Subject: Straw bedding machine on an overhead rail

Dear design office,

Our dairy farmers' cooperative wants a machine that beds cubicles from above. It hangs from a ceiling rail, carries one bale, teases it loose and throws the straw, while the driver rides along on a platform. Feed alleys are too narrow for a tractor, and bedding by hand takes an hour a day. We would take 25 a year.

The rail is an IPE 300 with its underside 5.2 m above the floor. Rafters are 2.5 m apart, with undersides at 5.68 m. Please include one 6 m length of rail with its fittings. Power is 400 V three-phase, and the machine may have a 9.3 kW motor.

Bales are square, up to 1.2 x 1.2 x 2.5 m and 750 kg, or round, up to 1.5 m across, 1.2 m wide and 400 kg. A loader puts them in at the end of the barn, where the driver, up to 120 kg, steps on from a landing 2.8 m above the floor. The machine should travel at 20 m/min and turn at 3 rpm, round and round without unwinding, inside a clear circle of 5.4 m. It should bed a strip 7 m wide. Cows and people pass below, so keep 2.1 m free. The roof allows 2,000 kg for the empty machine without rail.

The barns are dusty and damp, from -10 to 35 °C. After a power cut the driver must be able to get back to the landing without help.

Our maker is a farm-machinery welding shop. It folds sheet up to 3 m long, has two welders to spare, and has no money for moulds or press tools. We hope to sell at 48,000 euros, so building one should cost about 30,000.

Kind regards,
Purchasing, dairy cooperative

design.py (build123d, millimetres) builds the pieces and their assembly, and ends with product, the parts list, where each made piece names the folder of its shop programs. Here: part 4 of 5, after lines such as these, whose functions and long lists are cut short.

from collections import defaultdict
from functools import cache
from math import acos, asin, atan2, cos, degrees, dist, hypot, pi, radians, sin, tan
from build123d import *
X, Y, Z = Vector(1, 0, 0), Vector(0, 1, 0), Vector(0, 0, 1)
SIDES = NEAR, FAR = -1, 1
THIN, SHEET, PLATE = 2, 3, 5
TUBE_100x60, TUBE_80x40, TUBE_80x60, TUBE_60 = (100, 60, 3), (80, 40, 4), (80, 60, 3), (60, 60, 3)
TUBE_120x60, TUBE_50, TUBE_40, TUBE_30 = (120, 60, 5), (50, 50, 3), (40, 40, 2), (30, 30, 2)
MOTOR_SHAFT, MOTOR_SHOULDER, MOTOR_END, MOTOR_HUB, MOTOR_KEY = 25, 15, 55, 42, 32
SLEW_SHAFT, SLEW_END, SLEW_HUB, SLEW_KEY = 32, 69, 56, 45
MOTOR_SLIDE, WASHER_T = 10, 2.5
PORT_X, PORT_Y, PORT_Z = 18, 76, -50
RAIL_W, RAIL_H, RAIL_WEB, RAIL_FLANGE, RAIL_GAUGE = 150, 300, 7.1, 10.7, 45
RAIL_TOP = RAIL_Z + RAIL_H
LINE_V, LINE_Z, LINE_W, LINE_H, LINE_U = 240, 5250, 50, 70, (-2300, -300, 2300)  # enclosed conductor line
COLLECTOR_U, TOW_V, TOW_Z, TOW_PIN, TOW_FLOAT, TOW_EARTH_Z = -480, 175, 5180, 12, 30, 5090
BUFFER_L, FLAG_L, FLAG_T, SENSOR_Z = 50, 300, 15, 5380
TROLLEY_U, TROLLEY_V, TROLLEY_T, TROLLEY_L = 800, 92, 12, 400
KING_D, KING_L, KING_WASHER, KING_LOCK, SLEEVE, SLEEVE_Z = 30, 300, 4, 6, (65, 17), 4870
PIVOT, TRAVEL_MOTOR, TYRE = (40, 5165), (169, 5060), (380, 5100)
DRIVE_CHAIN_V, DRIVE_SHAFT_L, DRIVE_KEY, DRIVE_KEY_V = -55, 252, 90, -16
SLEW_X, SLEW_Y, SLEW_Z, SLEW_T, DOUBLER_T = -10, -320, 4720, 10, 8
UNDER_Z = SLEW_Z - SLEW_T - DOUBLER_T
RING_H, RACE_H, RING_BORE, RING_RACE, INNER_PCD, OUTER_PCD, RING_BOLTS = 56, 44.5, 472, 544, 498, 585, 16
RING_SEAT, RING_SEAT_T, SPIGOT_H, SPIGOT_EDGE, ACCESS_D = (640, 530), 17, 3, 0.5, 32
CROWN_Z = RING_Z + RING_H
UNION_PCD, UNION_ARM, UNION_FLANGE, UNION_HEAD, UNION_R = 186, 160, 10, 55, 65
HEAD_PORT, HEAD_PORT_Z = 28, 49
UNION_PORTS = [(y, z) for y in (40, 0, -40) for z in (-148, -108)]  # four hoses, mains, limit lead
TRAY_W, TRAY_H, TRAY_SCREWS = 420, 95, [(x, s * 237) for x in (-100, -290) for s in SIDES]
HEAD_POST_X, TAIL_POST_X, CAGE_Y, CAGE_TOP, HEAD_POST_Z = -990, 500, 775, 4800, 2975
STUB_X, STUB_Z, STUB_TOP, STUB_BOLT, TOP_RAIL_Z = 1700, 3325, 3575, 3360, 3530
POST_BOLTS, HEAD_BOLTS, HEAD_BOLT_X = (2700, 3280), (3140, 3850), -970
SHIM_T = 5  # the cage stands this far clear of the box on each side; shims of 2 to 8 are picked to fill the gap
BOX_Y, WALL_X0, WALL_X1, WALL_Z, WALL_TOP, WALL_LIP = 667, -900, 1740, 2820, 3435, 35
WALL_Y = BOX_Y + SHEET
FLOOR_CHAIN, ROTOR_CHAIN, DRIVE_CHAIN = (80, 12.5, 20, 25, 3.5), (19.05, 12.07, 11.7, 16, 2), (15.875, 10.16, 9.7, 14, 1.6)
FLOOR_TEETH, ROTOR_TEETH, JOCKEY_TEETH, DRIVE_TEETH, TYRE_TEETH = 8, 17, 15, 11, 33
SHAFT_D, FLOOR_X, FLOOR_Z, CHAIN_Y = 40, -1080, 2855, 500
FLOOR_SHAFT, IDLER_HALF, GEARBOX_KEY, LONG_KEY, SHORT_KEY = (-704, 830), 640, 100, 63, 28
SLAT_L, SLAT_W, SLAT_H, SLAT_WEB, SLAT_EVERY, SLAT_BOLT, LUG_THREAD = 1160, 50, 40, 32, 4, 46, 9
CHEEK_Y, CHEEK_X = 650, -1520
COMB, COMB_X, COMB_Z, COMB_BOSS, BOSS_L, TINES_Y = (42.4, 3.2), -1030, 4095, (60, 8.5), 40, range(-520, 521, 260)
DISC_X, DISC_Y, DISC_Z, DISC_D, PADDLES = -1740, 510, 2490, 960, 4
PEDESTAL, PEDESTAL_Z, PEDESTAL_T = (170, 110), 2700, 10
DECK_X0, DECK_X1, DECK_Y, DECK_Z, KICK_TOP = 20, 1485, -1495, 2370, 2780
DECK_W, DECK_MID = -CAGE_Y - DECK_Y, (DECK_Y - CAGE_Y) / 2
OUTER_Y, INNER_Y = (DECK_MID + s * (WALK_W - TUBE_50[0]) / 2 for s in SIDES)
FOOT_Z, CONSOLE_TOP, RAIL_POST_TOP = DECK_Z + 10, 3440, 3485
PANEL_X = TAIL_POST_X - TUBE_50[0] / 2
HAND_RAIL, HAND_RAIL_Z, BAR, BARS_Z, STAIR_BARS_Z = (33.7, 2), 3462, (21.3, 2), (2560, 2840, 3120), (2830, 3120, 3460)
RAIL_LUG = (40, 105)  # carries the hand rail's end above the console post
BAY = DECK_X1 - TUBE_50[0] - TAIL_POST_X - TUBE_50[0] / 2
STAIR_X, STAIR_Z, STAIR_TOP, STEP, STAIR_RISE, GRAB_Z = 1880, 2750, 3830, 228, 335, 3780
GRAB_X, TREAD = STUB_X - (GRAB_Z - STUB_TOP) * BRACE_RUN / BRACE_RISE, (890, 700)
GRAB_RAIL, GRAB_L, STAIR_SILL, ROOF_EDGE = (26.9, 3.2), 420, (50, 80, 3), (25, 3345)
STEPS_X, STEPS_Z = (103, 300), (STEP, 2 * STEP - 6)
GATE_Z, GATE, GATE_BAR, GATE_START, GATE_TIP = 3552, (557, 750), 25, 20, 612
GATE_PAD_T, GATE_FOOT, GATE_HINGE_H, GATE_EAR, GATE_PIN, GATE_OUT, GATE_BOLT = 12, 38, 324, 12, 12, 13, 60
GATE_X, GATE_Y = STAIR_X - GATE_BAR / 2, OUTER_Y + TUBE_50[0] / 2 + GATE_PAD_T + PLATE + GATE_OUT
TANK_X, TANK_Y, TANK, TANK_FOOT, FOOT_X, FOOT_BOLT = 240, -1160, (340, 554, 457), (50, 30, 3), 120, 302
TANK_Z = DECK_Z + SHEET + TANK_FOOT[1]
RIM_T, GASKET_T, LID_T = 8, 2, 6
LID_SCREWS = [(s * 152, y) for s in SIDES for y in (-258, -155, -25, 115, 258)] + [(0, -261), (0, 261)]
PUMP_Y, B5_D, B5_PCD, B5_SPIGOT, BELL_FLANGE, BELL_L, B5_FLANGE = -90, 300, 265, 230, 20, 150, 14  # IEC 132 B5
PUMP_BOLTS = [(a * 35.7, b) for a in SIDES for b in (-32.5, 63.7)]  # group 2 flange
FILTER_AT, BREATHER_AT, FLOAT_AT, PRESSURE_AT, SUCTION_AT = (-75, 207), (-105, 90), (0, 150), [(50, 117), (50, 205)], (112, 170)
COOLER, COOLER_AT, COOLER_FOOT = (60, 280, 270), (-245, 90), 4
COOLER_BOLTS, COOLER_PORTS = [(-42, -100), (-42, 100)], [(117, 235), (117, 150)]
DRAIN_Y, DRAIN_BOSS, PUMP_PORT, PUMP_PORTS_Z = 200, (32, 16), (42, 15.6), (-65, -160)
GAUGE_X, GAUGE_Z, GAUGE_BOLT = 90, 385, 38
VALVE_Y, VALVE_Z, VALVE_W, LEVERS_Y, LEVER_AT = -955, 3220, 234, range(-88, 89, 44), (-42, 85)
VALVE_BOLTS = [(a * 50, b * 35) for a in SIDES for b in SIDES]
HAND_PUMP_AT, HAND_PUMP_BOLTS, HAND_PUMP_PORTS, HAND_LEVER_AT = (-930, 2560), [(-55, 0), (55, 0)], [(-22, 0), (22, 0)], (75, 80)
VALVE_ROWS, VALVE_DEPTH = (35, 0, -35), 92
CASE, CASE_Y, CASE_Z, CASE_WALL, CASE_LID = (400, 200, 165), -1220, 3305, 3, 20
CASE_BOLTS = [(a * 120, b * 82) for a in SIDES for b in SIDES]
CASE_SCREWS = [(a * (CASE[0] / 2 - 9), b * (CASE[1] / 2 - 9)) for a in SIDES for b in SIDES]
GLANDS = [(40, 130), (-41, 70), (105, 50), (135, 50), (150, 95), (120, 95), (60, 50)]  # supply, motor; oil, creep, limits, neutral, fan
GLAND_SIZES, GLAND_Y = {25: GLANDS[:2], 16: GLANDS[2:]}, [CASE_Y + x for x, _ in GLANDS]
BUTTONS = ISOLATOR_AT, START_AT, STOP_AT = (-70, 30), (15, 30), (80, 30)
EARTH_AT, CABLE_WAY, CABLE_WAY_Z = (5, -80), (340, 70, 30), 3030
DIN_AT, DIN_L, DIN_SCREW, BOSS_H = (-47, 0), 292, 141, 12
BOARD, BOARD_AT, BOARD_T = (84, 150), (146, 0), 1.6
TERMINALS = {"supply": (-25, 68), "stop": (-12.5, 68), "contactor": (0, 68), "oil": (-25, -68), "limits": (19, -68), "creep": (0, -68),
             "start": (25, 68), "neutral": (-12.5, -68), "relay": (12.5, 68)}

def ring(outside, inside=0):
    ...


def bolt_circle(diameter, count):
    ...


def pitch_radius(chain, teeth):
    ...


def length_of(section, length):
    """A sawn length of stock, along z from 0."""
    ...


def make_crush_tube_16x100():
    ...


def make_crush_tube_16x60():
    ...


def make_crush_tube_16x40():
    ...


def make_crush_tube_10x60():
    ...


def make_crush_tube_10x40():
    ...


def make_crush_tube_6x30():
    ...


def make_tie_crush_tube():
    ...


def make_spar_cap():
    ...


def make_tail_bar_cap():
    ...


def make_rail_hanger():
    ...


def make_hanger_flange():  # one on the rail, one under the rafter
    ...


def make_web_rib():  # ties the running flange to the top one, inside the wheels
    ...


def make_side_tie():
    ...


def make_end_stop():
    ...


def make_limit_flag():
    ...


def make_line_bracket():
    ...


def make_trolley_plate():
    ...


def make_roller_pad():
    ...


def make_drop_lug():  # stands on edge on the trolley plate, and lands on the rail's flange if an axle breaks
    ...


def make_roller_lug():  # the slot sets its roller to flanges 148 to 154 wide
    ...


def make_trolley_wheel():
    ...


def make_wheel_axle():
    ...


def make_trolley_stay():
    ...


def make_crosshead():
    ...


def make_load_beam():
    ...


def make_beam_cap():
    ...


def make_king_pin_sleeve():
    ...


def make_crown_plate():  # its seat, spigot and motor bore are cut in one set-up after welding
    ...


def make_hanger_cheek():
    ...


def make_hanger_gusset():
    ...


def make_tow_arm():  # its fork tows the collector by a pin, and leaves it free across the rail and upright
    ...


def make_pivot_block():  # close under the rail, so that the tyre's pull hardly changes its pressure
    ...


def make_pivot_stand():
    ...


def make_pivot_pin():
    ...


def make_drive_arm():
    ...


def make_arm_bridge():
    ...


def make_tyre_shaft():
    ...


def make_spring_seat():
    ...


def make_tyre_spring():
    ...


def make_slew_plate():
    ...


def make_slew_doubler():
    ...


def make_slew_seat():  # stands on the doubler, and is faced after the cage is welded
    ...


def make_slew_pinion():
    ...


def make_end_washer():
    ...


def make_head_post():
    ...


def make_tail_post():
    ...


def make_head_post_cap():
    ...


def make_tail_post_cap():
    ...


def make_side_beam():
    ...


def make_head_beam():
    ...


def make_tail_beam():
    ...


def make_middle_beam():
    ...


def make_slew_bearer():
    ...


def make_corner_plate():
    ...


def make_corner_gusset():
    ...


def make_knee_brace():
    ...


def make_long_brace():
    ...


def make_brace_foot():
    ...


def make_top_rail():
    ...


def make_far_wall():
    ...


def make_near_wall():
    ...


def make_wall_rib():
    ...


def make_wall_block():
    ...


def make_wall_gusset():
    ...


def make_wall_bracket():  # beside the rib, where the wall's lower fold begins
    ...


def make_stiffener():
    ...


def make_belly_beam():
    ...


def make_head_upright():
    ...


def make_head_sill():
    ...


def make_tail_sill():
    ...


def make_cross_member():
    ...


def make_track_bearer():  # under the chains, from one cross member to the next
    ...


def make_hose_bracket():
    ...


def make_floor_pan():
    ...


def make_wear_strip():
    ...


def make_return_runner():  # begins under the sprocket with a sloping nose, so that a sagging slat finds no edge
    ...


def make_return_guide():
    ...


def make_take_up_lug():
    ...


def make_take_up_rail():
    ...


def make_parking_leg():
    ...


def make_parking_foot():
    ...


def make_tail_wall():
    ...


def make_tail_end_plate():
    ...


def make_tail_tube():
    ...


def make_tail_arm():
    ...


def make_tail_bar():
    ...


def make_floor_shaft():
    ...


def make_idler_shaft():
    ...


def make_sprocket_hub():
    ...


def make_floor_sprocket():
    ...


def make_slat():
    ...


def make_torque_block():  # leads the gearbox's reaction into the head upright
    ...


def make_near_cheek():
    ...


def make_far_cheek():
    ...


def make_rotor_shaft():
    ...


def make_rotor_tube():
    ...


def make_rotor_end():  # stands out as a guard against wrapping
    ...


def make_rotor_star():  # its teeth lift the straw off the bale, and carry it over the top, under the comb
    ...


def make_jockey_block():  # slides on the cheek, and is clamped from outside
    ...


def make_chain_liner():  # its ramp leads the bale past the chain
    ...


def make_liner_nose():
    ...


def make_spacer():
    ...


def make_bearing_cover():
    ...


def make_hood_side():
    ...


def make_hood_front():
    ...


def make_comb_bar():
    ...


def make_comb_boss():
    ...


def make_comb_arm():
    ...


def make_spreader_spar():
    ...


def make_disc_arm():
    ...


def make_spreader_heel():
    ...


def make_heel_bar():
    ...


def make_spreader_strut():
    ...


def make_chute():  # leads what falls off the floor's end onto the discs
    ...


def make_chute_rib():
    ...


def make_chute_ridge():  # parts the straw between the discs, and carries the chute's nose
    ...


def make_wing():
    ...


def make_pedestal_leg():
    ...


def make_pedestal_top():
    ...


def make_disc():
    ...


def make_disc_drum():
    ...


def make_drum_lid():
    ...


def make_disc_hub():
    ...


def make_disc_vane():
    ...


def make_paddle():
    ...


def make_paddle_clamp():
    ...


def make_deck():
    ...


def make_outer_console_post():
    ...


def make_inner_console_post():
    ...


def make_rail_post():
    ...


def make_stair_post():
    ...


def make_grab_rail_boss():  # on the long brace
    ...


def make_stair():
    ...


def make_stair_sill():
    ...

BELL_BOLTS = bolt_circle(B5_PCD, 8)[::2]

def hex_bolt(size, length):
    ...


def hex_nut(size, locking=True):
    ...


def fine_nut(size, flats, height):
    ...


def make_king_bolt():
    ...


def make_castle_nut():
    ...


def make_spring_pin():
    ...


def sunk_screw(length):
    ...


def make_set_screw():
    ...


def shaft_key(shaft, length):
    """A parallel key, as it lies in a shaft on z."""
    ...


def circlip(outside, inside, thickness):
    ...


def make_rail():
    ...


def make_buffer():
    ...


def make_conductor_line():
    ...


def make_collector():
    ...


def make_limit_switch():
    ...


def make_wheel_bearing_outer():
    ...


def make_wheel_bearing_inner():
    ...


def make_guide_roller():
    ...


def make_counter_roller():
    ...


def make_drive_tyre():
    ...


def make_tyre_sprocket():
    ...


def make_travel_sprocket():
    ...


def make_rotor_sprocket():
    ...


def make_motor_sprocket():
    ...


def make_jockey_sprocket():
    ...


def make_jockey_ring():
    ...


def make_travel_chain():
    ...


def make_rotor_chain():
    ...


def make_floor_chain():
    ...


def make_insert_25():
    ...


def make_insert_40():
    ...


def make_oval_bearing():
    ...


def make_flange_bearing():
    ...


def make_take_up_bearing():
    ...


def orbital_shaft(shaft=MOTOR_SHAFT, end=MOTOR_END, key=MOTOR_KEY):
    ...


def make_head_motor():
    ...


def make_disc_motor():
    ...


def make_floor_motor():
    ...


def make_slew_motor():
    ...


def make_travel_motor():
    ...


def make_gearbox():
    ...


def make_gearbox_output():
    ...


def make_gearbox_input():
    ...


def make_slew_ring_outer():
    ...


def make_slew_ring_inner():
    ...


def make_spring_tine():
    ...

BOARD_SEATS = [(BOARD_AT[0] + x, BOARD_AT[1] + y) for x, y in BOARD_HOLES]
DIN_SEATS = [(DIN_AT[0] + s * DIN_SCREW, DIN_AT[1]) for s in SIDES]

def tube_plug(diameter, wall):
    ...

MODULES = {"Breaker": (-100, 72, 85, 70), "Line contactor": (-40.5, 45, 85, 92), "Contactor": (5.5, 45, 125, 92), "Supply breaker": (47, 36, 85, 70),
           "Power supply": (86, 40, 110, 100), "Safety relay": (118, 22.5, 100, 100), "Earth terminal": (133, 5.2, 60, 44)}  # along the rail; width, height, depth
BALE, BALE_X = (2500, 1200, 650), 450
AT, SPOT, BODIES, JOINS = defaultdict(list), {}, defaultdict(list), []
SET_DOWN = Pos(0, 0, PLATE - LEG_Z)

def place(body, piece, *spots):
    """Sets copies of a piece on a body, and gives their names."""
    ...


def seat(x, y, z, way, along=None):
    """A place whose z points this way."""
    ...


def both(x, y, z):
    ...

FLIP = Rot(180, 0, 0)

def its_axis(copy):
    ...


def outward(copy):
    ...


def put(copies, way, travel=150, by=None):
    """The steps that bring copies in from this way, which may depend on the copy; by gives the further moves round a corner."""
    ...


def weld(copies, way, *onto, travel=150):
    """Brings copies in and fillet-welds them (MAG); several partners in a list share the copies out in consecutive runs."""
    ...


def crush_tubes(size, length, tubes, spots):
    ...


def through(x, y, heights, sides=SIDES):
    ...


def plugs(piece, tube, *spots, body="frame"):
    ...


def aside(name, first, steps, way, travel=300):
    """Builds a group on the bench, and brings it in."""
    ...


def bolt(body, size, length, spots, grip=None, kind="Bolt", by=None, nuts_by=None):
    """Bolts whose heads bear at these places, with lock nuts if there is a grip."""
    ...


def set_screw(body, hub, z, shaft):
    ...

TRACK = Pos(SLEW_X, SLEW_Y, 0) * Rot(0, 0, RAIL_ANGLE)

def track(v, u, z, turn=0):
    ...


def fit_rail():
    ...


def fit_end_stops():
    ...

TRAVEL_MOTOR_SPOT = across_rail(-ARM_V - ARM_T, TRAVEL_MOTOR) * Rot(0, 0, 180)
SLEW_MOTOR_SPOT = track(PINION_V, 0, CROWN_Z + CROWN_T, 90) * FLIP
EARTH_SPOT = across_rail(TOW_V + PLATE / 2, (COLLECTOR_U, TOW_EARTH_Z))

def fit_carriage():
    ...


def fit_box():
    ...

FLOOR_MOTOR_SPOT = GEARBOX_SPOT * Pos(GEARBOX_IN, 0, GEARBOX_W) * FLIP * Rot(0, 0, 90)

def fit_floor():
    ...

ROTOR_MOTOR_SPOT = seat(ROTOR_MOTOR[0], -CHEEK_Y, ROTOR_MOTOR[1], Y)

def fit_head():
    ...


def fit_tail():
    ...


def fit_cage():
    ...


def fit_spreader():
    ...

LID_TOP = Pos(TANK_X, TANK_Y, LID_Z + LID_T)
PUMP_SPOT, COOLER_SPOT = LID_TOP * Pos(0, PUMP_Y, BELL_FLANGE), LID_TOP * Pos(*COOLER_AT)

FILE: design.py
def fit_power_unit():
    base, pump = Pos(TANK_X, TANK_Y, TANK_Z), PUMP_SPOT * Pos(0, 0, -BELL_L)
    shell = place("frame", "Tank shell", base)
    sides = place("frame", "Tank side", *[base * Pos(s * (TANK[0] - SHEET) / 2, 0, 0) for s in SIDES])
    feet = place("frame", "Tank foot", *[base * Pos(s * FOOT_X, 0, -TANK_FOOT[1] / 2) for s in SIDES])
    drain = base * Pos(0, DRAIN_Y, 0) * FLIP
    glass = base * seat(GAUGE_X, -TANK[1] / 2 - SHEET, GAUGE_Z, -Y)
    return [
        *aside("power unit", shell, [
            *weld(sides[:1], -X, shell), *weld(sides[1:], X, shell), *weld(place("frame", "Tank rim", base * Pos(0, 0, TANK[2])), Z, shell, *sides),
            *weld(feet, -Z, shell), *crush_tubes(10, 30, feet, [base * Pos(a * FOOT_X, b * FOOT_BOLT, -TANK_FOOT[1] / 2) for a in SIDES for b in SIDES]),
            *weld(place("frame", "Drain boss", drain), -Z, shell), *put(place("frame", "Drain plug", drain * Pos(0, 0, DRAIN_BOSS[1])), -Z),
            *put(place("frame", "Sight glass", glass), -Y),
            *put(place("frame", "Lock nut M10", *[glass * Pos(0, s * GAUGE_BOLT, -SHEET) * FLIP for s in SIDES]), Y, 120),
            *put(place("frame", "Tank gasket", LID_TOP * Pos(0, 0, -LID_T - GASKET_T)), Z),
            *aside("tank lid", place("frame", "Tank lid", LID_TOP * Pos(0, 0, -LID_T)), [
                *put(place("frame", "Bell housing", PUMP_SPOT), Z, 200),
                *bolt("frame", 12, 20, [PUMP_SPOT * Pos(*at, -BELL_FLANGE - LID_T) * FLIP for at in BELL_BOLTS]),
                *put(place("frame", "Tandem pump", pump) + place("pump", "Pump shaft", pump), -Z),
                *bolt("frame", 8, 35, [pump * Pos(*at, -19) * FLIP for at in PUMP_BOLTS]),
                *aside("pump motor", place("frame", "Electric motor", PUMP_SPOT) + place("pump", "Electric rotor", PUMP_SPOT),
                       put(place("pump", "Coupling", PUMP_SPOT), -Z) + set_screw("pump", PUMP_SPOT, -52, 38), Z),
                *bolt("frame", 12, 30, [PUMP_SPOT * Pos(*at, B5_FLANGE) for at in bolt_circle(B5_PCD, 4)]),
                *put(place("frame", "Suction strainer", *[pump * seat(-PUMP_PORT[0], PUMP_PORT[1], z, -X, -Z) * Rot(0, 0, 35 * s) for s, z in zip(SIDES, PUMP_PORTS_Z)]), -X),
                *put(place("frame", "Return filter", LID_TOP * Pos(*FILTER_AT)), Z, 320),
                *bolt("frame", 8, 30, [LID_TOP * Pos(FILTER_AT[0] + s * 45, FILTER_AT[1], 10) for s in SIDES], 10 + LID_T),
                *put(place("frame", "Breather", LID_TOP * Pos(*BREATHER_AT)) + place("frame", "Oil switch", LID_TOP * Pos(*FLOAT_AT))
                     + place("frame", "Bulkhead union", *[LID_TOP * Pos(*at) for at in (*PRESSURE_AT, SUCTION_AT)]), Z, 220),
                *put(place("frame", "Thin nut M20", *[LID_TOP * Pos(*at, -LID_T) * FLIP for at in (BREATHER_AT, FLOAT_AT, *PRESSURE_AT, SUCTION_AT)]), -Z, 220)], Z, 480),
            *bolt("frame", 8, 20, [LID_TOP * Pos(*at) for at in LID_SCREWS]), *put(place("frame", "Oil cooler", COOLER_SPOT), -X),
            *bolt("frame", 8, 25, [COOLER_SPOT * Pos(*at, COOLER_FOOT) for at in COOLER_BOLTS], COOLER_FOOT + LID_T)], -X, 450),
        *bolt("frame", 10, 50, [base * Pos(a * FOOT_X, b * FOOT_BOLT, 0) for a in SIDES for b in SIDES], TANK_FOOT[1] + SHEET)]


CASE_SPOT, VALVE_SPOT = seat(PANEL_X, CASE_Y, CASE_Z, X), Pos(PANEL_X - SHEET, VALVE_Y, VALVE_Z)
HAND_PUMP_SPOT = Pos(PANEL_X, *HAND_PUMP_AT)
LEVERS = ("head lever", "disc lever", "floor lever", "slew lever", "travel lever")


def fit_controls():
    levers = [place(name, "Valve lever", VALVE_SPOT * Pos(LEVER_AT[0], y, LEVER_AT[1]))[0] for name, y in zip(LEVERS, LEVERS_Y)]
    lid, din = CASE_SPOT * Pos(0, 0, CASE[2]), CASE_SPOT * Pos(*DIN_AT, BOSS_H)
    din_rail, modules = place("frame", "DIN rail", din), [place("frame", name, din * Pos(x, 0, 0))[0] for name, (x, *_) in MODULES.items()]
    behind = lambda copy: [-20 * X, -150 * Z]
    glands = []
    for size, points in GLAND_SIZES.items():
        spots = [CASE_SPOT * seat(x, -CASE[1] / 2, z, -Y) for x, z in points]
        glands += put(place("frame", f"Cable gland M{size}", *spots), -Z)
        glands += put(place("frame", f"Gland nut M{size}", *[spot * Pos(0, 0, -CASE_WALL) * FLIP for spot in spots]), its_axis, 30, by=lambda copy: [200 * X])
    JOINS.extend([module, din_rail[0], "clamp"] for module in modules)  # each by its own spring clip
    return [
        *put(place("frame", "Hand pump", HAND_PUMP_SPOT) + place("hand lever", "Hand pump lever", HAND_PUMP_SPOT * Pos(HAND_LEVER_AT[0], 0, HAND_LEVER_AT[1])), X),
        *bolt("frame", 10, 30, [HAND_PUMP_SPOT * seat(10, *at, X) for at in HAND_PUMP_BOLTS], 10 + SHEET, by=lambda copy: [250 * X, 1500 * Z]),
        *put(place("frame", "Control case", CASE_SPOT), X),
        *put(place("frame", "Sealing washer", *[CASE_SPOT * Pos(*at, CASE_WALL) for at in CASE_BOLTS + [EARTH_AT]]), X, 200),
        *put(place("frame", "Cable lug", CASE_SPOT * Pos(*EARTH_AT, CASE_WALL + 1)), X, 200),
        *bolt("frame", 6, 16, [CASE_SPOT * Pos(*at, CASE_WALL + 1) for at in CASE_BOLTS], CASE_WALL + SHEET + 1, nuts_by=behind),
        *put(place("frame", "Toothed lock washer", CASE_SPOT * Pos(*EARTH_AT, CASE_WALL + 2)), X, 200),
        *put(place("frame", "Toothed lock washer", CASE_SPOT * Pos(*EARTH_AT, -SHEET) * FLIP), its_axis, 10, by=behind),
        *bolt("frame", 6, 20, [CASE_SPOT * Pos(*EARTH_AT, CASE_WALL + 3)], CASE_WALL + SHEET + 4, nuts_by=behind),  # earth stud, on bare steel
        {"put": place("frame", "Valve bank", VALVE_SPOT) + levers, "path": [[0, 0, -300], [-500, 0, 0]]},
        *bolt("frame", 8, 16, [seat(PANEL_X, VALVE_Y + y, VALVE_Z + z, X) for y, z in VALVE_BOLTS]),
        # The edge trim is a strip that is pushed on round the opening
        {"put": place("frame", "Edge trim", seat(PANEL_X - SHEET / 2, CASE_Y, CABLE_WAY_Z, X)), "in_place": "wound"},
        *glands,
        *aside("switchgear", din_rail, [step for module in modules for step in put([module], Y, DIN_L)], X),
        *put(place("frame", "Pan screw M4x10", *[CASE_SPOT * Pos(*at, BOSS_H + 1) for at in DIN_SEATS]), X),
        *put(place("frame", "Interlock board", CASE_SPOT * Pos(*BOARD_AT, BOSS_H)), X, 200),
        *put(place("frame", "Pan screw M3x8", *[CASE_SPOT * Pos(*at, BOSS_H + BOARD_T) for at in BOARD_SEATS]), X),
        *aside("control lid", place("frame", "Control lid", lid), [
            *put(place("frame", "Isolator", lid * Pos(*ISOLATOR_AT, CASE_LID)) + place("frame", "Stop button", lid * Pos(*STOP_AT, CASE_LID))
                 + place("frame", "Start button", lid * Pos(*START_AT, CASE_LID)), X),
            *put(place("frame", "Switch nut", *[lid * Pos(*at, CASE_LID - CASE_WALL) * FLIP for at in BUTTONS]), -X)], X),
        *put(place("frame", "Pan screw M4x30", *[lid * Pos(*at, CASE_LID) for at in CASE_SCREWS]), X)]


def fit_platform():
    deck, half = place("frame", "Deck", Pos(DECK_X0, DECK_MID, DECK_Z)), TUBE_50[0] / 2
    edges = [DECK_MID + s * (DECK_W - SHEET) / 2 for s in SIDES]
    off_deck = lambda copy: Y if SPOT[copy].position.Y > DECK_MID else -Y
    console = place("frame", "Outer console post", Pos(TAIL_POST_X, OUTER_Y, FOOT_Z)) + place("frame", "Inner console post", Pos(TAIL_POST_X, INNER_Y, FOOT_Z))
    post = place("frame", "Rail post", Pos(DECK_X1 - half, OUTER_Y, FOOT_Z))
    stair, sill = place("frame", "Stair", Pos(DECK_X1, DECK_MID, DECK_Z)), place("frame", "Stair sill", Pos(STAIR_X + half, DECK_MID, STAIR_Z + STAIR_SILL[1] / 2))
    stair_posts = place("frame", "Stair post", *[Pos(STAIR_X + half, y, STAIR_Z) for y in (OUTER_Y, INNER_Y)])
    roof = place("frame", "Console roof", Pos(PANEL_X, DECK_MID, CONSOLE_TOP))
    slope, square = (STAIR_X - DECK_X1, 0, STAIR_RISE), (STAIR_RISE, 0, DECK_X1 - STAIR_X)
    caps = [Pos(DECK_X1 - half, OUTER_Y, RAIL_POST_TOP)] + [Pos(STAIR_X + half, y, STAIR_TOP) for y in (OUTER_Y, INNER_Y)]
    treads = [Pos(DECK_X1 + x, DECK_MID, DECK_Z + z + SHEET / 2) * Rot(0, 0, 90) for x, z in zip(STEPS_X, STEPS_Z)]
    return aside("platform", deck, [
        *weld(console + post, Z, deck), *crush_tubes(16, 50, console[1], through(TAIL_POST_X, -INNER_Y, POST_BOLTS, [NEAR])),
        *weld(place("frame", "Deck bearer", Pos(TAIL_POST_X, DECK_MID, DECK_Z + SHEET + half)), Z, deck, *console),
        *weld(place("frame", "Console panel", Pos(PANEL_X, DECK_MID, DECK_Z)), -X, *console),
        *weld(place("frame", "Tread plate", Pos(TAIL_POST_X + half + BAY / 2, DECK_MID, DECK_Z + SHEET)), Z, deck),
        *weld(stair, X, deck, post), *weld(place("frame", "Step tread", *treads), Z, stair), *weld(sill, X, stair), *weld(stair_posts, off_deck, sill),
        *weld(place("frame", "Stringer", *[Pos(DECK_X1, y, DECK_Z) for y in edges]), off_deck, stair, stair_posts, deck),
        *weld(place("frame", "Tie plate", Pos(STUB_X, edges[1], STUB_BOLT)), Y, stair_posts[1]),
        *weld(place("frame", "Gate pad", Pos(STAIR_X + half, OUTER_Y + half + GATE_PAD_T / 2, GATE_Z)), Y, stair_posts[0]),
        *weld(place("frame", "Rail lug", Pos(TAIL_POST_X + half + PLATE / 2, OUTER_Y, RAIL_POST_TOP - RAIL_LUG[1] / 2)), X, console[0]),
        *weld(place("frame", "Hand rail", seat(TAIL_POST_X + half + PLATE, OUTER_Y, HAND_RAIL_Z, X)), -Y, "Rail lug-1", post),
        *weld(place("frame", "Guard bar", *[seat(TAIL_POST_X + half, OUTER_Y, z, X) for z in BARS_Z]), -Y, console[0], post),
        *weld(place("frame", "Stair bar", *[seat(DECK_X1, OUTER_Y, z, slope, square) for z in STAIR_BARS_Z]), -Y, post, stair_posts[0]),
        *weld(place("frame", "Grab rail", seat(STAIR_X, INNER_Y, GRAB_Z, -X)), Z, stair_posts[1]),
        *plugs("Tube plug 27", "Grab rail-1", seat(STAIR_X - GRAB_L, INNER_Y, GRAB_Z, -X)),
        *weld(place("frame", "Post cap", *caps), Z, post + stair_posts), *weld(roof, Z, *console),
        *weld(place("frame", "Roof gusset", *[Pos(TAIL_POST_X, y, POST_BOLTS[1]) for y in edges]), off_deck, console, roof),
        *fit_controls(), *fit_power_unit(),
        {"put": place("frame", "Gate hinge", Pos(GATE_X, GATE_Y, GATE_Z)) + place("gate", "Gate leaf", Pos(GATE_X, GATE_Y, GATE_Z)),
         "path": [[-GRAB_L - 30, 0, 0], [0, 0, 900]]},  # round the grab rail's end
        *bolt("frame", 8, 16, [seat(STAIR_X + half, GATE_Y - GATE_OUT, GATE_Z + s * GATE_BOLT, Y) for s in SIDES])], -Y, 800)


def fit_cage_bolts():
    """Shims, and through bolts, most of them from inside the box; on the near side these carry the platform too."""
    low, high = POST_BOLTS
    far = TUBE_80x60[1] + SHIM_T + TUBE_80x40[1]
    near = far + SHEET + TUBE_50[1]
    inside, beneath = lambda copy: [150 * X, -200 * outward(copy)], lambda copy: [80 * X, -250 * Z]
    head_gap, tail_gap = CAGE_Y - TUBE_100x60[1] - SHIM_T / 2, CAGE_Y - TUBE_80x40[1] - SHIM_T / 2
    return [*put(place("frame", "Head shim", *both(HEAD_BOLT_X, head_gap, HEAD_BOLTS[0]), *[spot * FLIP for spot in both(HEAD_BOLT_X, head_gap, HEAD_BOLTS[1])]), X, 100),
            *put(place("frame", "Tail shim", *both(TAIL_POST_X, tail_gap, low), *both(TAIL_POST_X, tail_gap, high), *both(STUB_X, tail_gap, STUB_BOLT)), X, 100),
            *bolt("frame", 16, 160, [seat(HEAD_BOLT_X, s * (CHEEK_Y - PLATE), z, -s * Y) for s in SIDES for z in HEAD_BOLTS], PLATE + SHIM_T + 2 * TUBE_100x60[1], by=inside),
            *bolt("frame", 8, 40, [seat(GRAB_X, INNER_Y - GRAB_RAIL[0] / 2, GRAB_Z, -Y)]),
            *bolt("frame", 16, 140, [seat(TAIL_POST_X, CAGE_Y, low, Y)], far, nuts_by=beneath),
            *bolt("frame", 16, 140, [seat(TAIL_POST_X, BOX_Y, high, -Y)], far + SHEET, by=inside),
            *bolt("frame", 16, 140, [seat(STUB_X, BOX_Y, STUB_BOLT, -Y)], far + SHEET),
            *bolt("frame", 16, 140, [seat(STUB_X, -BOX_Y, STUB_BOLT, Y)], far + 2 * SHEET),
            *bolt("frame", 16, 180, [seat(TAIL_POST_X, -WALL_Y - near, low, -Y)], near, by=lambda copy: [450 * Z, 300 * X], nuts_by=beneath),
            *bolt("frame", 16, 200, [seat(TAIL_POST_X, -BOX_Y, high, Y)], near + SHEET, by=inside)]


def fit_machine():
    pan, box = fit_box()
    under = Pos(SLEW_X, SLEW_Y, UNDER_Z)
    return [
        *aside("machine", pan, [*box, *fit_floor(), *fit_head(), *fit_tail(), *fit_spreader(), *fit_cage(), *fit_platform(), *fit_cage_bolts()], -Z),
        *bolt("frame", 12, 50, [under * Pos(*at) * FLIP for at in bolt_circle(OUTER_PCD, RING_BOLTS)]),
        *put(place("carriage", "Union spindle", track(0, 0, CROWN_Z)) + place("frame", "Union housing", Pos(SLEW_X, SLEW_Y, CROWN_Z)), -Z, 300),
        *bolt("carriage", 8, 25, [track(*at, CROWN_Z - SPIGOT_H - UNION_FLANGE) * FLIP for at in bolt_circle(UNION_PCD, 4)], by=lambda copy: [-400 * Z]),
        *bolt("frame", 8, 16, [under * Pos(UNION_ARM, 0, -PLATE) * FLIP]),
        *put(place("frame", "Slew tray", under), -Z, 200),
        *bolt("frame", 8, 12, [under * Pos(*at, -THIN) * FLIP for at in TRAY_SCREWS])]


BALE_Z = FLOOR_Z + pitch_radius(FLOOR_CHAIN, FLOOR_TEETH) + FLOOR_CHAIN[3] / 2 + SLAT_H


def load_bale():
    bale = place("frame", "Bale", Pos(BALE_X, 0, BALE_Z))
    JOINS.extend([bale[0], name, "rests"] for name, spot in SPOT.items()
                 if name.startswith("Slat") and spot.position.Z > FLOOR_Z + 100 and abs(spot.position.X - BALE_X) < 1000)
    return [{"put": bale, "path": [[0, 0, 420], [3000, 0, 0]]}]


ORDER = [*fit_rail(), *fit_carriage(), *fit_end_stops(), *fit_machine(), *load_bale()]


# ---------------------------------------------------------------- hoses and cables

HOSE, SMALL_HOSE, MAINS, CORES, LEAD = 19, 13, 13, 7, 5
EARTH, HEAD_Z = "green plastic", CROWN_Z + HEAD_PORT_Z


def line(diameter, *corners, body="frame", last_body=None, finish="black rubber", sheath=None):
    """A hose or cable through these corners, each rounded to four diameters where there is room; a core bends with its sheath."""
    bend = sheath or diameter
    corners = [Vector(corner) + SET_DOWN.position for corner in corners]
    legs = [b - a for a, b in zip(corners, corners[1:])]
    room = [leg.length * (0.9 if k in (0, len(legs) - 1) else 0.48) for k, leg in enumerate(legs)]
    points = [(corners[0], legs[0])]
    for k, (before, after) in enumerate(zip(legs, legs[1:])):
        back = min(max(4 * bend * tan(radians(before.get_angle(after) / 2)), 2 * bend), room[k], room[k + 1])
        points += [(corners[k + 1] - back * before.normalized(), before), (corners[k + 1] + back * after.normalized(), after)]
    through = [[body, list(at), list(way.normalized())] for at, way in points]
    return {"d": diameter, "finish": finish, "through": through + [[last_body or body, list(corners[-1]), list(legs[-1].normalized())]]}


def on(spot, *points):
    return [(spot * Pos(*point)).position for point in points]


def valve_port(section, row, out):
    return on(VALVE_SPOT, *[(-VALVE_DEPTH - x, LEVERS_Y[section], VALVE_ROWS[row]) for x in (0, out)])


def motor_port(spot, side, out):
    return on(spot, (side * PORT_X, PORT_Y + out, PORT_Z), (side * PORT_X, PORT_Y, PORT_Z))


def disc_port(side, end, z):
    """Up beside the arm and through the disc's middle to a banjo of its motor."""
    return [(DISC_X + end * PORT_X, side * (DISC_Y - PORT_Y + 12), height) for height in (z, PEDESTAL_Z + PORT_Z - 12)]


def along_wall(section, row, end):
    """From a section of the valve bank, past the cooler, to the brackets on the near wall, where its two hoses lie one on the other."""
    port, turn = valve_port(section, row, 150 + 40 * (2 - section))
    past, lane, z = -835 - 25 * (2 - section), -WALL_Y - 20 - 22 * (2 - section), 3012 - 22 * row
    return [port, turn, (turn.X - 70, past, port.Z), (-70, past, z), (-230, lane, z), (end, lane, z)]


def to_union(lane, z):
    """Under the wall's top flange, up the head post, and along the tray."""
    y, post, tray = -723 - 13 * lane, HEAD_POST_X + 62 + 14 * max(lane - 3, 0), SLEW_Y + 15 * (2 - lane)
    port = SLEW_Y + UNION_PORTS[lane][0], CROWN_Z + UNION_PORTS[lane][1]
    return [(-20, y, z), (-170, y, 3375), (post, y, 3375), (post, max(y, -762), 4565 + 15 * lane), (post, tray, 4565 + 15 * lane),
            (-810, tray, 4625), (-420, tray, 4625), (-220, *port), (SLEW_X - UNION_R, *port)]


def union_hose(lane, section, row):
    port, turn = valve_port(section, row, 80 + 30 * (4 - section))
    onward = to_union(lane, port.Z)
    return line(SMALL_HOSE, port, turn, (turn.X, onward[0][1], port.Z), *onward)


def terminal(name):
    x, y = TERMINALS[name]
    return [(BOARD_AT[0] + x, BOARD_AT[1] + y, z) for z in (50, BOSS_H + BOARD_T)]


def gland(k, z):
    """The point at this height on the axis of one of the case's glands."""
    x, depth = GLANDS[k]
    return (x, z - CASE_Z, depth)


def module(name, y, z):
    return (DIN_AT[0] + MODULES[name][0], y, z)


def screws(name, end, z, offset=0):
    """From a clip-on module's upper (1) or lower (-1) row of screws, forward to this depth."""
    x, _, height, depth = MODULES[name]
    return [(DIN_AT[0] + x + offset, end * (height / 2 - 8), each) for each in (BOSS_H + depth - 17, z)]


def jumper(diameter, *corners, **more):
    return line(diameter, *on(CASE_SPOT, *corners), **more)


def to_board(name, start):
    x, y, _ = terminal(name)[0]
    return jumper(LEAD, *start, (x, y, start[-1][2]), terminal(name)[1])


def lay_hoses():
    hoses = [union_hose(lane, 4 - lane // 2, lane % 2) for lane in range(4)]
    for k, (x, y) in enumerate(PRESSURE_AT):  # from each pump through the lid to the valve bank
        port, _ = valve_port(2 * k, 2, 0)
        hoses += [line(HOSE, *on(PUMP_SPOT, (*PUMP_PORT, PUMP_PORTS_Z[k] - BELL_L), (130, PUMP_PORT[1], PUMP_PORTS_Z[k] - BELL_L)),
                       *on(LID_TOP, (x, y, BELL_FLANGE - BELL_L + PUMP_PORTS_Z[k]), (x, y, -28))),
                  line(HOSE, *on(LID_TOP, (x, y, 28)), (TANK_X + x, TANK_Y + y, port.Z), port)]
    hot, cooled = [on(COOLER_SPOT, *[(x, *at) for x in (COOLER[0] / 2 + 20, FILTER_AT[0] - COOLER_AT[0])]) for at in COOLER_PORTS]
    suction, delivery = [on(HAND_PUMP_SPOT, (-19, y, 11), (-19, y, 410)) for y, _ in HAND_PUMP_PORTS]
    spare, turn = valve_port(3, 2, 45)
    hoses += [  # the return by way of the cooler, and the hand pump's dip tube and hoses
        line(HOSE, *valve_port(4, 2, 100), *hot[::-1]), line(HOSE, *cooled, *on(LID_TOP, (*FILTER_AT, 65))),
        line(SMALL_HOSE, *on(LID_TOP, (*SUCTION_AT, -28), (*SUCTION_AT, -420))),
        line(SMALL_HOSE, *on(LID_TOP, (*SUCTION_AT, 28), (*SUCTION_AT, 95)), *suction[::-1]),
        line(SMALL_HOSE, *delivery, turn - 130 * Z, turn, spare)]
    hoses += [
        line(HOSE, *along_wall(0, 0, -600), (-900, -795, 3180), (-1090, -795, 3230), *motor_port(ROTOR_MOTOR_SPOT, 1, 90)),
        line(HOSE, *along_wall(0, 1, -620), (-900, -818, 3150), (-1120, -818, 3190), *motor_port(ROTOR_MOTOR_SPOT, -1, 120)),
        line(HOSE, *along_wall(1, 1, -635), (-635, -712, 2640), (-660, -600, 2520), (-860, -446, 2520), (-960, -446, 2520), (-1060, -446, 2450), *disc_port(NEAR, 1, 2450)),
        line(HOSE, *disc_port(NEAR, -1, 2415)[::-1], (-930, -446, 2415), (-930, 446, 2415), *disc_port(FAR, -1, 2415)),
        line(HOSE, *along_wall(1, 0, -665), (-665, -712, 2680), (-720, -600, 2555), (-790, -400, 2555), (-790, 446, 2555), (-960, 446, 2520), (-1060, 446, 2450),
             *disc_port(FAR, 1, 2450))]
    for row, side in enumerate(SIDES):
        far, z = 400 + 30 * row, 4850 - 25 * row
        hoses += [line(SMALL_HOSE, *along_wall(2, row, -720), (-900, -875, 2920 - 40 * row), *motor_port(FLOOR_MOTOR_SPOT, -side, 60)),
                  line(SMALL_HOSE, *on(TRACK, *[(-v, side * HEAD_PORT, HEAD_Z) for v in (UNION_HEAD + 1, 130)]), *motor_port(SLEW_MOTOR_SPOT, side, 60), body="carriage"),
                  line(SMALL_HOSE, *on(TRACK, (side * HEAD_PORT, UNION_HEAD + 1, HEAD_Z), (side * HEAD_PORT, far, HEAD_Z), (-138, far, z), (-138, TRAVEL_MOTOR[0] - side * PORT_X, z)),
                       motor_port(TRAVEL_MOTOR_SPOT, side, 0)[0], body="carriage", last_body="arm")]
    return hoses


def lay_cables():
    sensor = -TROLLEY_V - TROLLEY_T - 26
    supply = [*to_union(4, 3130)[::-1], (60, -800, 3100), (440, -830, 3030), (440, GLAND_Y[0], 3015), (PANEL_X + GLANDS[0][1], GLAND_Y[0], 3015), *on(CASE_SPOT, gland(0, 3125))]
    from_motor = [*on(PUMP_SPOT, (170, GLAND_Y[1] - TANK_Y - PUMP_Y, 140)), *on(CASE_SPOT, gland(1, 3036))]
    to_case = lambda k, x, z: [(x, GLAND_Y[k], z), *on(CASE_SPOT, gland(k, z), gland(k, CASE_Z - 80))]
    return [
        line(MAINS, *on(TRACK, (25, -49, HEAD_Z), (25, COLLECTOR_U, HEAD_Z), (LINE_V, COLLECTOR_U, HEAD_Z), (LINE_V, COLLECTOR_U, LINE_Z - 94.5)),
             body="carriage", last_body="collector"),
        *[line(LEAD, *on(TRACK, (sensor, s * TROLLEY_U, SENSOR_Z), (sensor - 25, s * TROLLEY_U, SENSOR_Z), (sensor, s * TROLLEY_U, 5040), (-85, s * 700, 4960),
                         (-85, s * 600, 4866), (0, s * 500, 4866), (0, s * 130, 4866), (0, s * 90, 4842), (0, s * UNION_HEAD, 4842)), body="carriage") for s in SIDES],
        line(MAINS, *supply, *on(CASE_SPOT, gland(0, CASE_Z - 40), (ISOLATOR_AT[0], -40, 145), (ISOLATOR_AT[0], ISOLATOR_AT[1] - 11, 145))),
        line(MAINS, *from_motor, *on(CASE_SPOT, module("Contactor", -62.5, GLANDS[1][1]))),
        line(LEAD, *on(LID_TOP, (*FLOAT_AT, 40), (*FLOAT_AT, 175)), (415, -1000, 3051), *to_case(2, 415, 3051), *on(CASE_SPOT, *terminal("oil"))),
        line(LEAD, *on(VALVE_SPOT, (-12, LEVERS_Y[4], -55), (-12, LEVERS_Y[4], -178)), *to_case(3, 460, 3042), *on(CASE_SPOT, *terminal("creep"))),
        line(LEAD, *to_union(5, 3145)[::-1], (60, -812, 3115), (425, -845, 3028), *to_case(4, 425, 3028), *on(CASE_SPOT, *terminal("limits"))),
        line(LEAD, *on(VALVE_SPOT, (LEVER_AT[0], LEVERS_Y[0], -105), (LEVER_AT[0], LEVERS_Y[0], -165)), *to_case(5, 430, 3055), *on(CASE_SPOT, *terminal("neutral"))),
        line(LEAD, *on(COOLER_SPOT, (COOLER[0] / 2 + 60, -20, COOLER[2] / 2), (200, -20, COOLER[2] / 2)), (400, -1090, 3040), *to_case(6, 410, 3040),
             *on(CASE_SPOT, module("Power supply", -70, 50), module("Power supply", -55, 50))),
        jumper(CORES, (ISOLATOR_AT[0], ISOLATOR_AT[1] + 11, 145), (ISOLATOR_AT[0], 80, 145), module("Breaker", 80, 45), module("Breaker", 42.5, 45)),
        jumper(CORES, *screws("Breaker", -1, 120, 20), *screws("Line contactor", 1, 120)[::-1]),
        jumper(CORES, *screws("Line contactor", -1, 120), *screws("Contactor", 1, 120)[::-1]),
        jumper(CORES, module("Breaker", -42.5, 35), module("Breaker", -80, 35), module("Supply breaker", -80, 35), module("Supply breaker", -42.5, 35)),
        jumper(LEAD, *screws("Supply breaker", 1, 120), *screws("Power supply", 1, 120, -12)[::-1]),
        to_board("supply", [module("Power supply", 55, 40), module("Power supply", 68, 40)]),
        to_board("relay", [module("Safety relay", 50, 70), module("Safety relay", 76, 70)]),
        to_board("stop", [module("Safety relay", 50, 55), module("Safety relay", 72, 55)]),
        to_board("contactor", [module("Contactor", 62.5, 62), module("Contactor", 90, 62), (125, 90, 62)]),
        to_board("start", [(*START_AT, 135), (*START_AT, 123), (60, 5, 123)]),
        jumper(LEAD, (START_AT[0], START_AT[1] + 6, 135), (START_AT[0], START_AT[1] + 6, 128), *screws("Safety relay", 1, 128, -6)[::-1]),
        jumper(CORES, (*STOP_AT, 135), (*STOP_AT, 122), *screws("Safety relay", 1, 122, 5)[::-1]),
        jumper(LEAD, *screws("Safety relay", -1, 120, -5), *screws("Line contactor", -1, 120, 16)[::-1]),
        jumper(LEAD, *screws("Safety relay", -1, 112, 5), (60, -66, 112), *screws("Contactor", -1, 112, 14)[::-1]),
        line(LEAD, *supply, *on(CASE_SPOT, gland(0, CASE_Z - 70), module("Earth terminal", -60, 125), module("Earth terminal", -12, 85), module("Earth terminal", -12, 59)),
             finish=EARTH, sheath=MAINS),
        jumper(LEAD, module("Earth terminal", -30, 28), module("Earth terminal", -60, 28), (62, EARTH_AT[1], 8), (EARTH_AT[0] + 18, EARTH_AT[1], 8), finish=EARTH),
        line(LEAD, *from_motor, *on(CASE_SPOT, gland(1, CASE_Z - 85), gland(1, CASE_Z - 70), (60, -70, 66), module("Earth terminal", -55, 50), module("Earth terminal", -22.5, 50)), finish=EARTH, sheath=MAINS),
        line(LEAD, *on(EARTH_SPOT, (18, 0, 4), (110, 0, 4)), *on(TRACK, (LINE_V, COLLECTOR_U + 130, TOW_Z), (LINE_V, COLLECTOR_U + 75, TOW_Z)),
             body="carriage", last_body="collector", finish=EARTH),
        line(LEAD, *on(TRACK, (LINE_V, LINE_U[0] + 40, LINE_Z + LINE_H), (LINE_V, LINE_U[0] + 40, RAIL_TOP + 8), (120, LINE_U[0], RAIL_TOP + 8),
                       (RAIL_GAUGE + 9, LINE_U[0], RAIL_TOP + 8)), body="rail", finish=EARTH)]


def copies(shape, piece):
    return [spot * shape for spot in AT[piece]]


if __name__ == "__main__":
    assembly = Compound(children=[
        AT["Rail"][0] * make_rail(),  # Rail-1
        *copies(make_web_rib(), "Web rib"),  # Web rib
        *copies(make_limit_flag(), "Limit flag"),  # Limit flag
        *copies(make_side_tie(), "Side tie"),  # Side tie
        *copies(make_rail_hanger(), "Rail hanger"),  # Rail hanger
        *copies(make_hanger_flange(), "Hanger flange"),  # Hanger flange
        *copies(hex_bolt(16, 50), "Bolt M16x50"),  # Bolt M16x50
        *copies(hex_nut(16), "Lock nut M16"),  # Lock nut M16
        *copies(make_tie_crush_tube(), "Tie crush tube"),  # Tie crush tube
        *copies(hex_bolt(10, 55), "Bolt M10x55"),  # Bolt M10x55
        *copies(hex_nut(10), "Lock nut M10"),  # Lock nut M10
        *copies(make_line_bracket(), "Line bracket"),  # Line bracket
        *copies(hex_bolt(10, 30), "Bolt M10x30"),  # Bolt M10x30
        AT["Conductor line"][0] * make_conductor_line(),  # Conductor line-1
        *copies(hex_bolt(8, 20), "Bolt M8x20"),  # Bolt M8x20
        AT["Load beam"][0] * make_load_beam(),  # Load beam-1
        AT["Crown plate"][0] * make_crown_plate(),  # Crown plate-1
        *copies(make_hanger_cheek(), "Hanger cheek"),  # Hanger cheek
        *copies(make_king_pin_sleeve(), "King pin sleeve"),  # King pin sleeve
        *copies(make_beam_cap(), "Beam cap"),  # Beam cap
        *copies(make_hanger_gusset(), "Hanger gusset"),  # Hanger gusset
        AT["Pivot block"][0] * make_pivot_block(),  # Pivot block-1
        *copies(make_pivot_stand(), "Pivot stand"),  # Pivot stand
        *copies(make_spring_seat(), "Spring seat"),  # Spring seat
        AT["Tow arm"][0] * make_tow_arm(),  # Tow arm-1
        AT["Arm bridge"][0] * make_arm_bridge(),  # Arm bridge-1
        *copies(make_drive_arm(), "Drive arm"),  # Drive arm
        AT["Travel motor"][0] * make_travel_motor(),  # Travel motor-1
        AT["Travel motor shaft"][0] * orbital_shaft(),  # Travel motor shaft-1
        *copies(length_of(ring(24, 13), WASHER_T), "Washer M12"),  # Washer M12
        *copies(hex_bolt(12, 45), "Bolt M12x45"),  # Bolt M12x45
        *copies(hex_nut(12), "Lock nut M12"),  # Lock nut M12
        AT["Travel sprocket"][0] * make_travel_sprocket(),  # Travel sprocket-1
        *copies(make_set_screw(), "Set screw"),  # Set screw
        *copies(make_oval_bearing(), "Oval bearing"),  # Oval bearing
        *copies(make_insert_25(), "Oval bearing ring"),  # Oval bearing ring
        *copies(hex_bolt(14, 40), "Bolt M14x40"),  # Bolt M14x40
        *copies(hex_nut(14), "Lock nut M14"),  # Lock nut M14
        AT["Tyre sprocket"][0] * make_tyre_sprocket(),  # Tyre sprocket-1
        AT["Drive tyre"][0] * make_drive_tyre(),  # Drive tyre-1
        AT["Tyre shaft"][0] * make_tyre_shaft(),  # Tyre shaft-1
        AT["Key 8x90"][0] * shaft_key(MOTOR_SHAFT, DRIVE_KEY),  # Key 8x90-1
        AT["Travel chain"][0] * make_travel_chain(),  # Travel chain-1
        AT["Tyre spring"][0] * make_tyre_spring(),  # Tyre spring-1
        AT["Pivot pin"][0] * make_pivot_pin(),  # Pivot pin-1
        *copies(circlip(23.4, 19, 1.2), "Circlip 20"),  # Circlip 20
        AT["Nut M16"][0] * hex_nut(16, locking=False),  # Nut M16-1
        AT["Bolt M16x70"][0] * hex_bolt(16, 70),  # Bolt M16x70-1
        *copies(make_crosshead(), "Crosshead"),  # Crosshead
        *copies(make_trolley_plate(), "Trolley plate"),  # Trolley plate
        *copies(make_drop_lug(), "Drop lug"),  # Drop lug
        *copies(make_roller_lug(), "Roller lug"),  # Roller lug
        *copies(make_roller_pad(), "Roller pad"),  # Roller pad
        *copies(make_guide_roller(), "Guide roller"),  # Guide roller
        *copies(fine_nut(12, 18, 12), "Fine nut M12"),  # Fine nut M12
        *copies(make_counter_roller(), "Counter roller"),  # Counter roller
        *copies(fine_nut(20, 30, 18), "Fine nut M20"),  # Fine nut M20
        *copies(make_trolley_wheel(), "Trolley wheel"),  # Trolley wheel
        *copies(make_wheel_bearing_outer(), "Wheel bearing"),  # Wheel bearing
        *copies(make_wheel_bearing_inner(), "Wheel bearing ring"),  # Wheel bearing ring
        *copies(circlip(65, 55, 2), "Circlip 62"),  # Circlip 62
        *copies(make_wheel_axle(), "Wheel axle"),  # Wheel axle
        *copies(circlip(30, 23.9, 1.2), "Circlip 25"),  # Circlip 25
        *copies(hex_nut(20), "Lock nut M20"),  # Lock nut M20
        *copies(hex_bolt(16, 40), "Bolt M16x40"),  # Bolt M16x40
        *copies(make_trolley_stay(), "Trolley stay"),  # Trolley stay
        *copies(hex_bolt(16, 240), "Stay bolt M16x240"),  # Stay bolt M16x240
        *copies(make_king_bolt(), "King bolt"),  # King bolt
        *copies(length_of(ring(56, 31), KING_WASHER), "Washer M30"),  # Washer M30
        *copies(make_castle_nut(), "Castle nut M30"),  # Castle nut M30
        *copies(make_spring_pin(), "Spring pin"),  # Spring pin
        *copies(make_limit_switch(), "Limit switch"),  # Limit switch
        AT["Collector"][0] * make_collector(),  # Collector-1
        AT["Slew ring"][0] * make_slew_ring_outer(),  # Slew ring-1
        AT["Slew ring inner"][0] * make_slew_ring_inner(),  # Slew ring inner-1
        *copies(hex_bolt(12, 65), "Bolt M12x65"),  # Bolt M12x65
        AT["Slew motor"][0] * make_slew_motor(),  # Slew motor-1
        AT["Slew motor shaft"][0] * orbital_shaft(SLEW_SHAFT, SLEW_END, SLEW_KEY),  # Slew motor shaft-1
        *copies(hex_bolt(12, 30), "Bolt M12x30"),  # Bolt M12x30
        AT["Slew pinion"][0] * make_slew_pinion(),  # Slew pinion-1
        *copies(make_end_washer(), "End washer"),  # End washer
        *copies(make_end_stop(), "End stop"),  # End stop
        *copies(hex_bolt(12, 40), "Bolt M12x40"),  # Bolt M12x40
        *copies(make_buffer(), "Buffer"),  # Buffer
        AT["Near wall"][0] * make_near_wall(),  # Near wall-1
        AT["Far wall"][0] * make_far_wall(),  # Far wall-1

        AT["Floor pan"][0] * make_floor_pan(),  # Floor pan-1
        *copies(make_cross_member(), "Cross member"),  # Cross member
        *copies(make_take_up_lug(), "Take-up lug"),  # Take-up lug
        *copies(make_take_up_rail(), "Take-up rail"),  # Take-up rail
        *copies(make_wall_rib(), "Wall rib"),  # Wall rib
        *copies(make_head_upright(), "Head upright"),  # Head upright
        *copies(make_wall_block(), "Wall block"),  # Wall block
        AT["Belly beam"][0] * make_belly_beam(),  # Belly beam-1
        AT["Head sill"][0] * make_head_sill(),  # Head sill-1
        AT["Tail sill"][0] * make_tail_sill(),  # Tail sill-1
        *copies(make_return_guide(), "Return guide"),  # Return guide
        AT["Parking leg"][0] * make_parking_leg(),  # Parking leg-1
        AT["Near cheek"][0] * make_near_cheek(),  # Near cheek-1
        AT["Far cheek"][0] * make_far_cheek(),  # Far cheek-1
        *copies(make_stiffener(), "Stiffener"),  # Stiffener
        *copies(make_wall_gusset(), "Wall gusset"),  # Wall gusset
        *copies(make_wall_bracket(), "Wall bracket"),  # Wall bracket
        *copies(make_track_bearer(), "Track bearer"),  # Track bearer
        *copies(make_head_post_cap(), "Head post cap"),  # Head post cap
        *copies(make_crush_tube_6x30(), "Crush tube 6x30"),  # Crush tube 6x30
        *copies(make_crush_tube_16x60(), "Crush tube 16x60"),  # Crush tube 16x60
        *copies(make_crush_tube_16x100(), "Crush tube 16x100"),  # Crush tube 16x100
        AT["Parking foot"][0] * make_parking_foot(),  # Parking foot-1
        *copies(make_comb_boss(), "Comb boss"),  # Comb boss
        AT["Torque block"][0] * make_torque_block(),  # Torque block-1
        *copies(make_hose_bracket(), "Hose bracket"),  # Hose bracket
        *copies(make_wear_strip(), "Wear strip"),  # Wear strip
        *copies(sunk_screw(20), "Sunk screw M6x20"),  # Sunk screw M6x20
        *copies(hex_nut(6), "Lock nut M6"),  # Lock nut M6
        *copies(make_return_runner(), "Return runner"),  # Return runner
        *copies(sunk_screw(65), "Sunk screw M6x65"),  # Sunk screw M6x65
        *copies(make_take_up_bearing(), "Take-up bearing"),  # Take-up bearing
        *copies(make_insert_40(), "Take-up bearing ring"),  # Take-up bearing ring
        *copies(make_floor_chain(), "Floor chain"),  # Floor chain
        *copies(hex_nut(20, locking=False), "Nut M20"),  # Nut M20
        *copies(hex_bolt(20, 160), "Bolt M20x160"),  # Bolt M20x160
        AT["Idler shaft"][0] * make_idler_shaft(),  # Idler shaft-1
        *copies(shaft_key(SHAFT_D, LONG_KEY), "Key 12x63"),  # Key 12x63
        *copies(make_sprocket_hub(), "Sprocket hub"),  # Sprocket hub
        *copies(make_floor_sprocket(), "Floor sprocket"),  # Floor sprocket
        AT["Floor shaft"][0] * make_floor_shaft(),  # Floor shaft-1
        *copies(make_flange_bearing(), "Flange bearing"),  # Flange bearing
        *copies(make_insert_40(), "Flange bearing ring"),  # Flange bearing ring
        *copies(make_slat(), "Slat"),  # Slat
        *copies(hex_bolt(8, 16), "Bolt M8x16"),  # Bolt M8x16
        AT["Key 12x100"][0] * shaft_key(SHAFT_D, GEARBOX_KEY),  # Key 12x100-1
        AT["Gearbox"][0] * make_gearbox(),  # Gearbox-1
        AT["Gearbox output"][0] * make_gearbox_output(),  # Gearbox output-1
        AT["Gearbox input"][0] * make_gearbox_input(),  # Gearbox input-1
        AT["Bolt M12x100"][0] * hex_bolt(12, 100),  # Bolt M12x100-1
        AT["Floor motor"][0] * make_floor_motor(),  # Floor motor-1
        AT["Floor motor shaft"][0] * orbital_shaft(),  # Floor motor shaft-1
        *copies(hex_bolt(12, 35), "Bolt M12x35"),  # Bolt M12x35
        AT["Hood front"][0] * make_hood_front(),  # Hood front-1
        *copies(make_rotor_tube(), "Rotor tube"),  # Rotor tube
        *copies(make_rotor_star(), "Rotor star"),  # Rotor star
        *copies(make_rotor_end(), "Rotor end"),  # Rotor end
        *copies(make_rotor_shaft(), "Rotor shaft"),  # Rotor shaft
        *copies(shaft_key(SHAFT_D, SHORT_KEY), "Key 12x28"),  # Key 12x28
        *copies(make_rotor_sprocket(), "Rotor sprocket"),  # Rotor sprocket
        *copies(make_spacer(), "Spacer"),  # Spacer
        *copies(make_bearing_cover(), "Bearing cover"),  # Bearing cover
        *copies(hex_bolt(8, 90), "Bolt M8x90"),  # Bolt M8x90
        *copies(hex_nut(8), "Lock nut M8"),  # Lock nut M8
        AT["Jockey block"][0] * make_jockey_block(),  # Jockey block-1
        AT["Washer M16"][0] * length_of(ring(30, 17), 3),  # Washer M16-1
        AT["Jockey sprocket"][0] * make_jockey_sprocket(),  # Jockey sprocket-1
        AT["Jockey sprocket ring"][0] * make_jockey_ring(),  # Jockey sprocket ring-1
        AT["Bolt M16x45"][0] * hex_bolt(16, 45),  # Bolt M16x45-1
        *copies(length_of(ring(20, 10.5), 2), "Washer M10"),  # Washer M10
        AT["Head motor"][0] * make_head_motor(),  # Head motor-1
        AT["Head motor shaft"][0] * orbital_shaft(),  # Head motor shaft-1
        AT["Motor sprocket"][0] * make_motor_sprocket(),  # Motor sprocket-1
        AT["Rotor chain"][0] * make_rotor_chain(),  # Rotor chain-1
        AT["Chain liner"][0] * make_chain_liner(),  # Chain liner-1
        AT["Liner nose"][0] * make_liner_nose(),  # Liner nose-1
        *copies(make_spring_tine(), "Spring tine"),  # Spring tine
        AT["Comb bar"][0] * make_comb_bar(),  # Comb bar-1
        *copies(make_comb_arm(), "Comb arm"),  # Comb arm
        *copies(hex_bolt(8, 60), "Bolt M8x60"),  # Bolt M8x60
        *copies(hex_bolt(8, 70), "Bolt M8x70"),  # Bolt M8x70
        *copies(tube_plug(*COMB), "Tube plug 42"),  # Tube plug 42
        *copies(make_hood_side(), "Hood side"),  # Hood side
        AT["Tail tube"][0] * make_tail_tube(),  # Tail tube-1
        *copies(make_tail_arm(), "Tail arm"),  # Tail arm
        *copies(make_tail_end_plate(), "Tail end plate"),  # Tail end plate
        AT["Tail bar"][0] * make_tail_bar(),  # Tail bar-1
        AT["Tail wall"][0] * make_tail_wall(),  # Tail wall-1
        *copies(make_tail_bar_cap(), "Tail bar cap"),  # Tail bar cap
        AT["Spreader spar"][0] * make_spreader_spar(),  # Spreader spar-1
        *copies(make_disc_arm(), "Disc arm"),  # Disc arm
        *copies(make_spreader_heel(), "Spreader heel"),  # Spreader heel
        AT["Heel bar"][0] * make_heel_bar(),  # Heel bar-1
        *copies(make_pedestal_leg(), "Pedestal leg"),  # Pedestal leg
        *copies(make_spreader_strut(), "Spreader strut"),  # Spreader strut
        *copies(make_crush_tube_10x60(), "Crush tube 10x60"),  # Crush tube 10x60
        *copies(make_spar_cap(), "Spar cap"),  # Spar cap
        AT["Chute"][0] * make_chute(),  # Chute-1
        *copies(make_chute_rib(), "Chute rib"),  # Chute rib
        AT["Chute ridge"][0] * make_chute_ridge(),  # Chute ridge-1
        *copies(make_pedestal_top(), "Pedestal top"),  # Pedestal top
        *copies(make_disc_motor(), "Disc motor"),  # Disc motor
        *copies(orbital_shaft(), "Disc motor shaft"),  # Disc motor shaft
        *copies(make_disc(), "Disc"),  # Disc
        *copies(make_disc_drum(), "Disc drum"),  # Disc drum
        *copies(make_drum_lid(), "Drum lid"),  # Drum lid
        *copies(make_disc_vane(), "Disc vane"),  # Disc vane
        *copies(make_disc_hub(), "Disc hub"),  # Disc hub
        *copies(make_paddle(), "Paddle"),  # Paddle
        *copies(make_paddle_clamp(), "Paddle clamp"),  # Paddle clamp
        *copies(hex_bolt(8, 30), "Bolt M8x30"),  # Bolt M8x30
        *copies(hex_bolt(16, 180), "Bolt M16x180"),  # Bolt M16x180
        *copies(make_wing(), "Wing"),  # Wing
        *copies(hex_bolt(10, 80), "Bolt M10x80"),  # Bolt M10x80
        AT["Slew plate"][0] * make_slew_plate(),  # Slew plate-1
        AT["Tail beam"][0] * make_tail_beam(),  # Tail beam-1
        AT["Middle beam"][0] * make_middle_beam(),  # Middle beam-1
        AT["Head beam"][0] * make_head_beam(),  # Head beam-1
        *copies(make_head_post(), "Head post"),  # Head post
        *copies(make_tail_post(), "Tail post"),  # Tail post
        *copies(make_side_beam(), "Side beam"),  # Side beam
        *copies(make_top_rail(), "Top rail"),  # Top rail
        *copies(make_brace_foot(), "Brace foot"),  # Brace foot
        AT["Slew doubler"][0] * make_slew_doubler(),  # Slew doubler-1
        AT["Slew seat"][0] * make_slew_seat(),  # Slew seat-1
        AT["Slew bearer"][0] * make_slew_bearer(),  # Slew bearer-1
        *copies(make_knee_brace(), "Knee brace"),  # Knee brace
        *copies(make_tail_post_cap(), "Tail post cap"),  # Tail post cap
        *copies(make_long_brace(), "Long brace"),  # Long brace
        AT["Grab rail boss"][0] * make_grab_rail_boss(),  # Grab rail boss-1
        *copies(make_crush_tube_16x40(), "Crush tube 16x40"),  # Crush tube 16x40
        *copies(make_corner_plate(), "Corner plate"),  # Corner plate
        *copies(make_corner_gusset(), "Corner gusset"),  # Corner gusset
        *copies(make_crush_tube_10x40(), "Crush tube 10x40"),  # Crush tube 10x40
        *copies(hex_bolt(10, 60), "Bolt M10x60"),  # Bolt M10x60
        *copies(hex_bolt(10, 100), "Bolt M10x100"),  # Bolt M10x100
        *copies(hex_bolt(10, 120), "Bolt M10x120"),  # Bolt M10x120
        AT["Deck"][0] * make_deck(),  # Deck-1
        AT["Outer console post"][0] * make_outer_console_post(),  # Outer console post-1
        AT["Inner console post"][0] * make_inner_console_post(),  # Inner console post-1
        AT["Rail post"][0] * make_rail_post(),  # Rail post-1
        AT["Stair"][0] * make_stair(),  # Stair-1
        AT["Stair sill"][0] * make_stair_sill(),  # Stair sill-1
        *copies(make_stair_post(), "Stair post"),  # Stair post
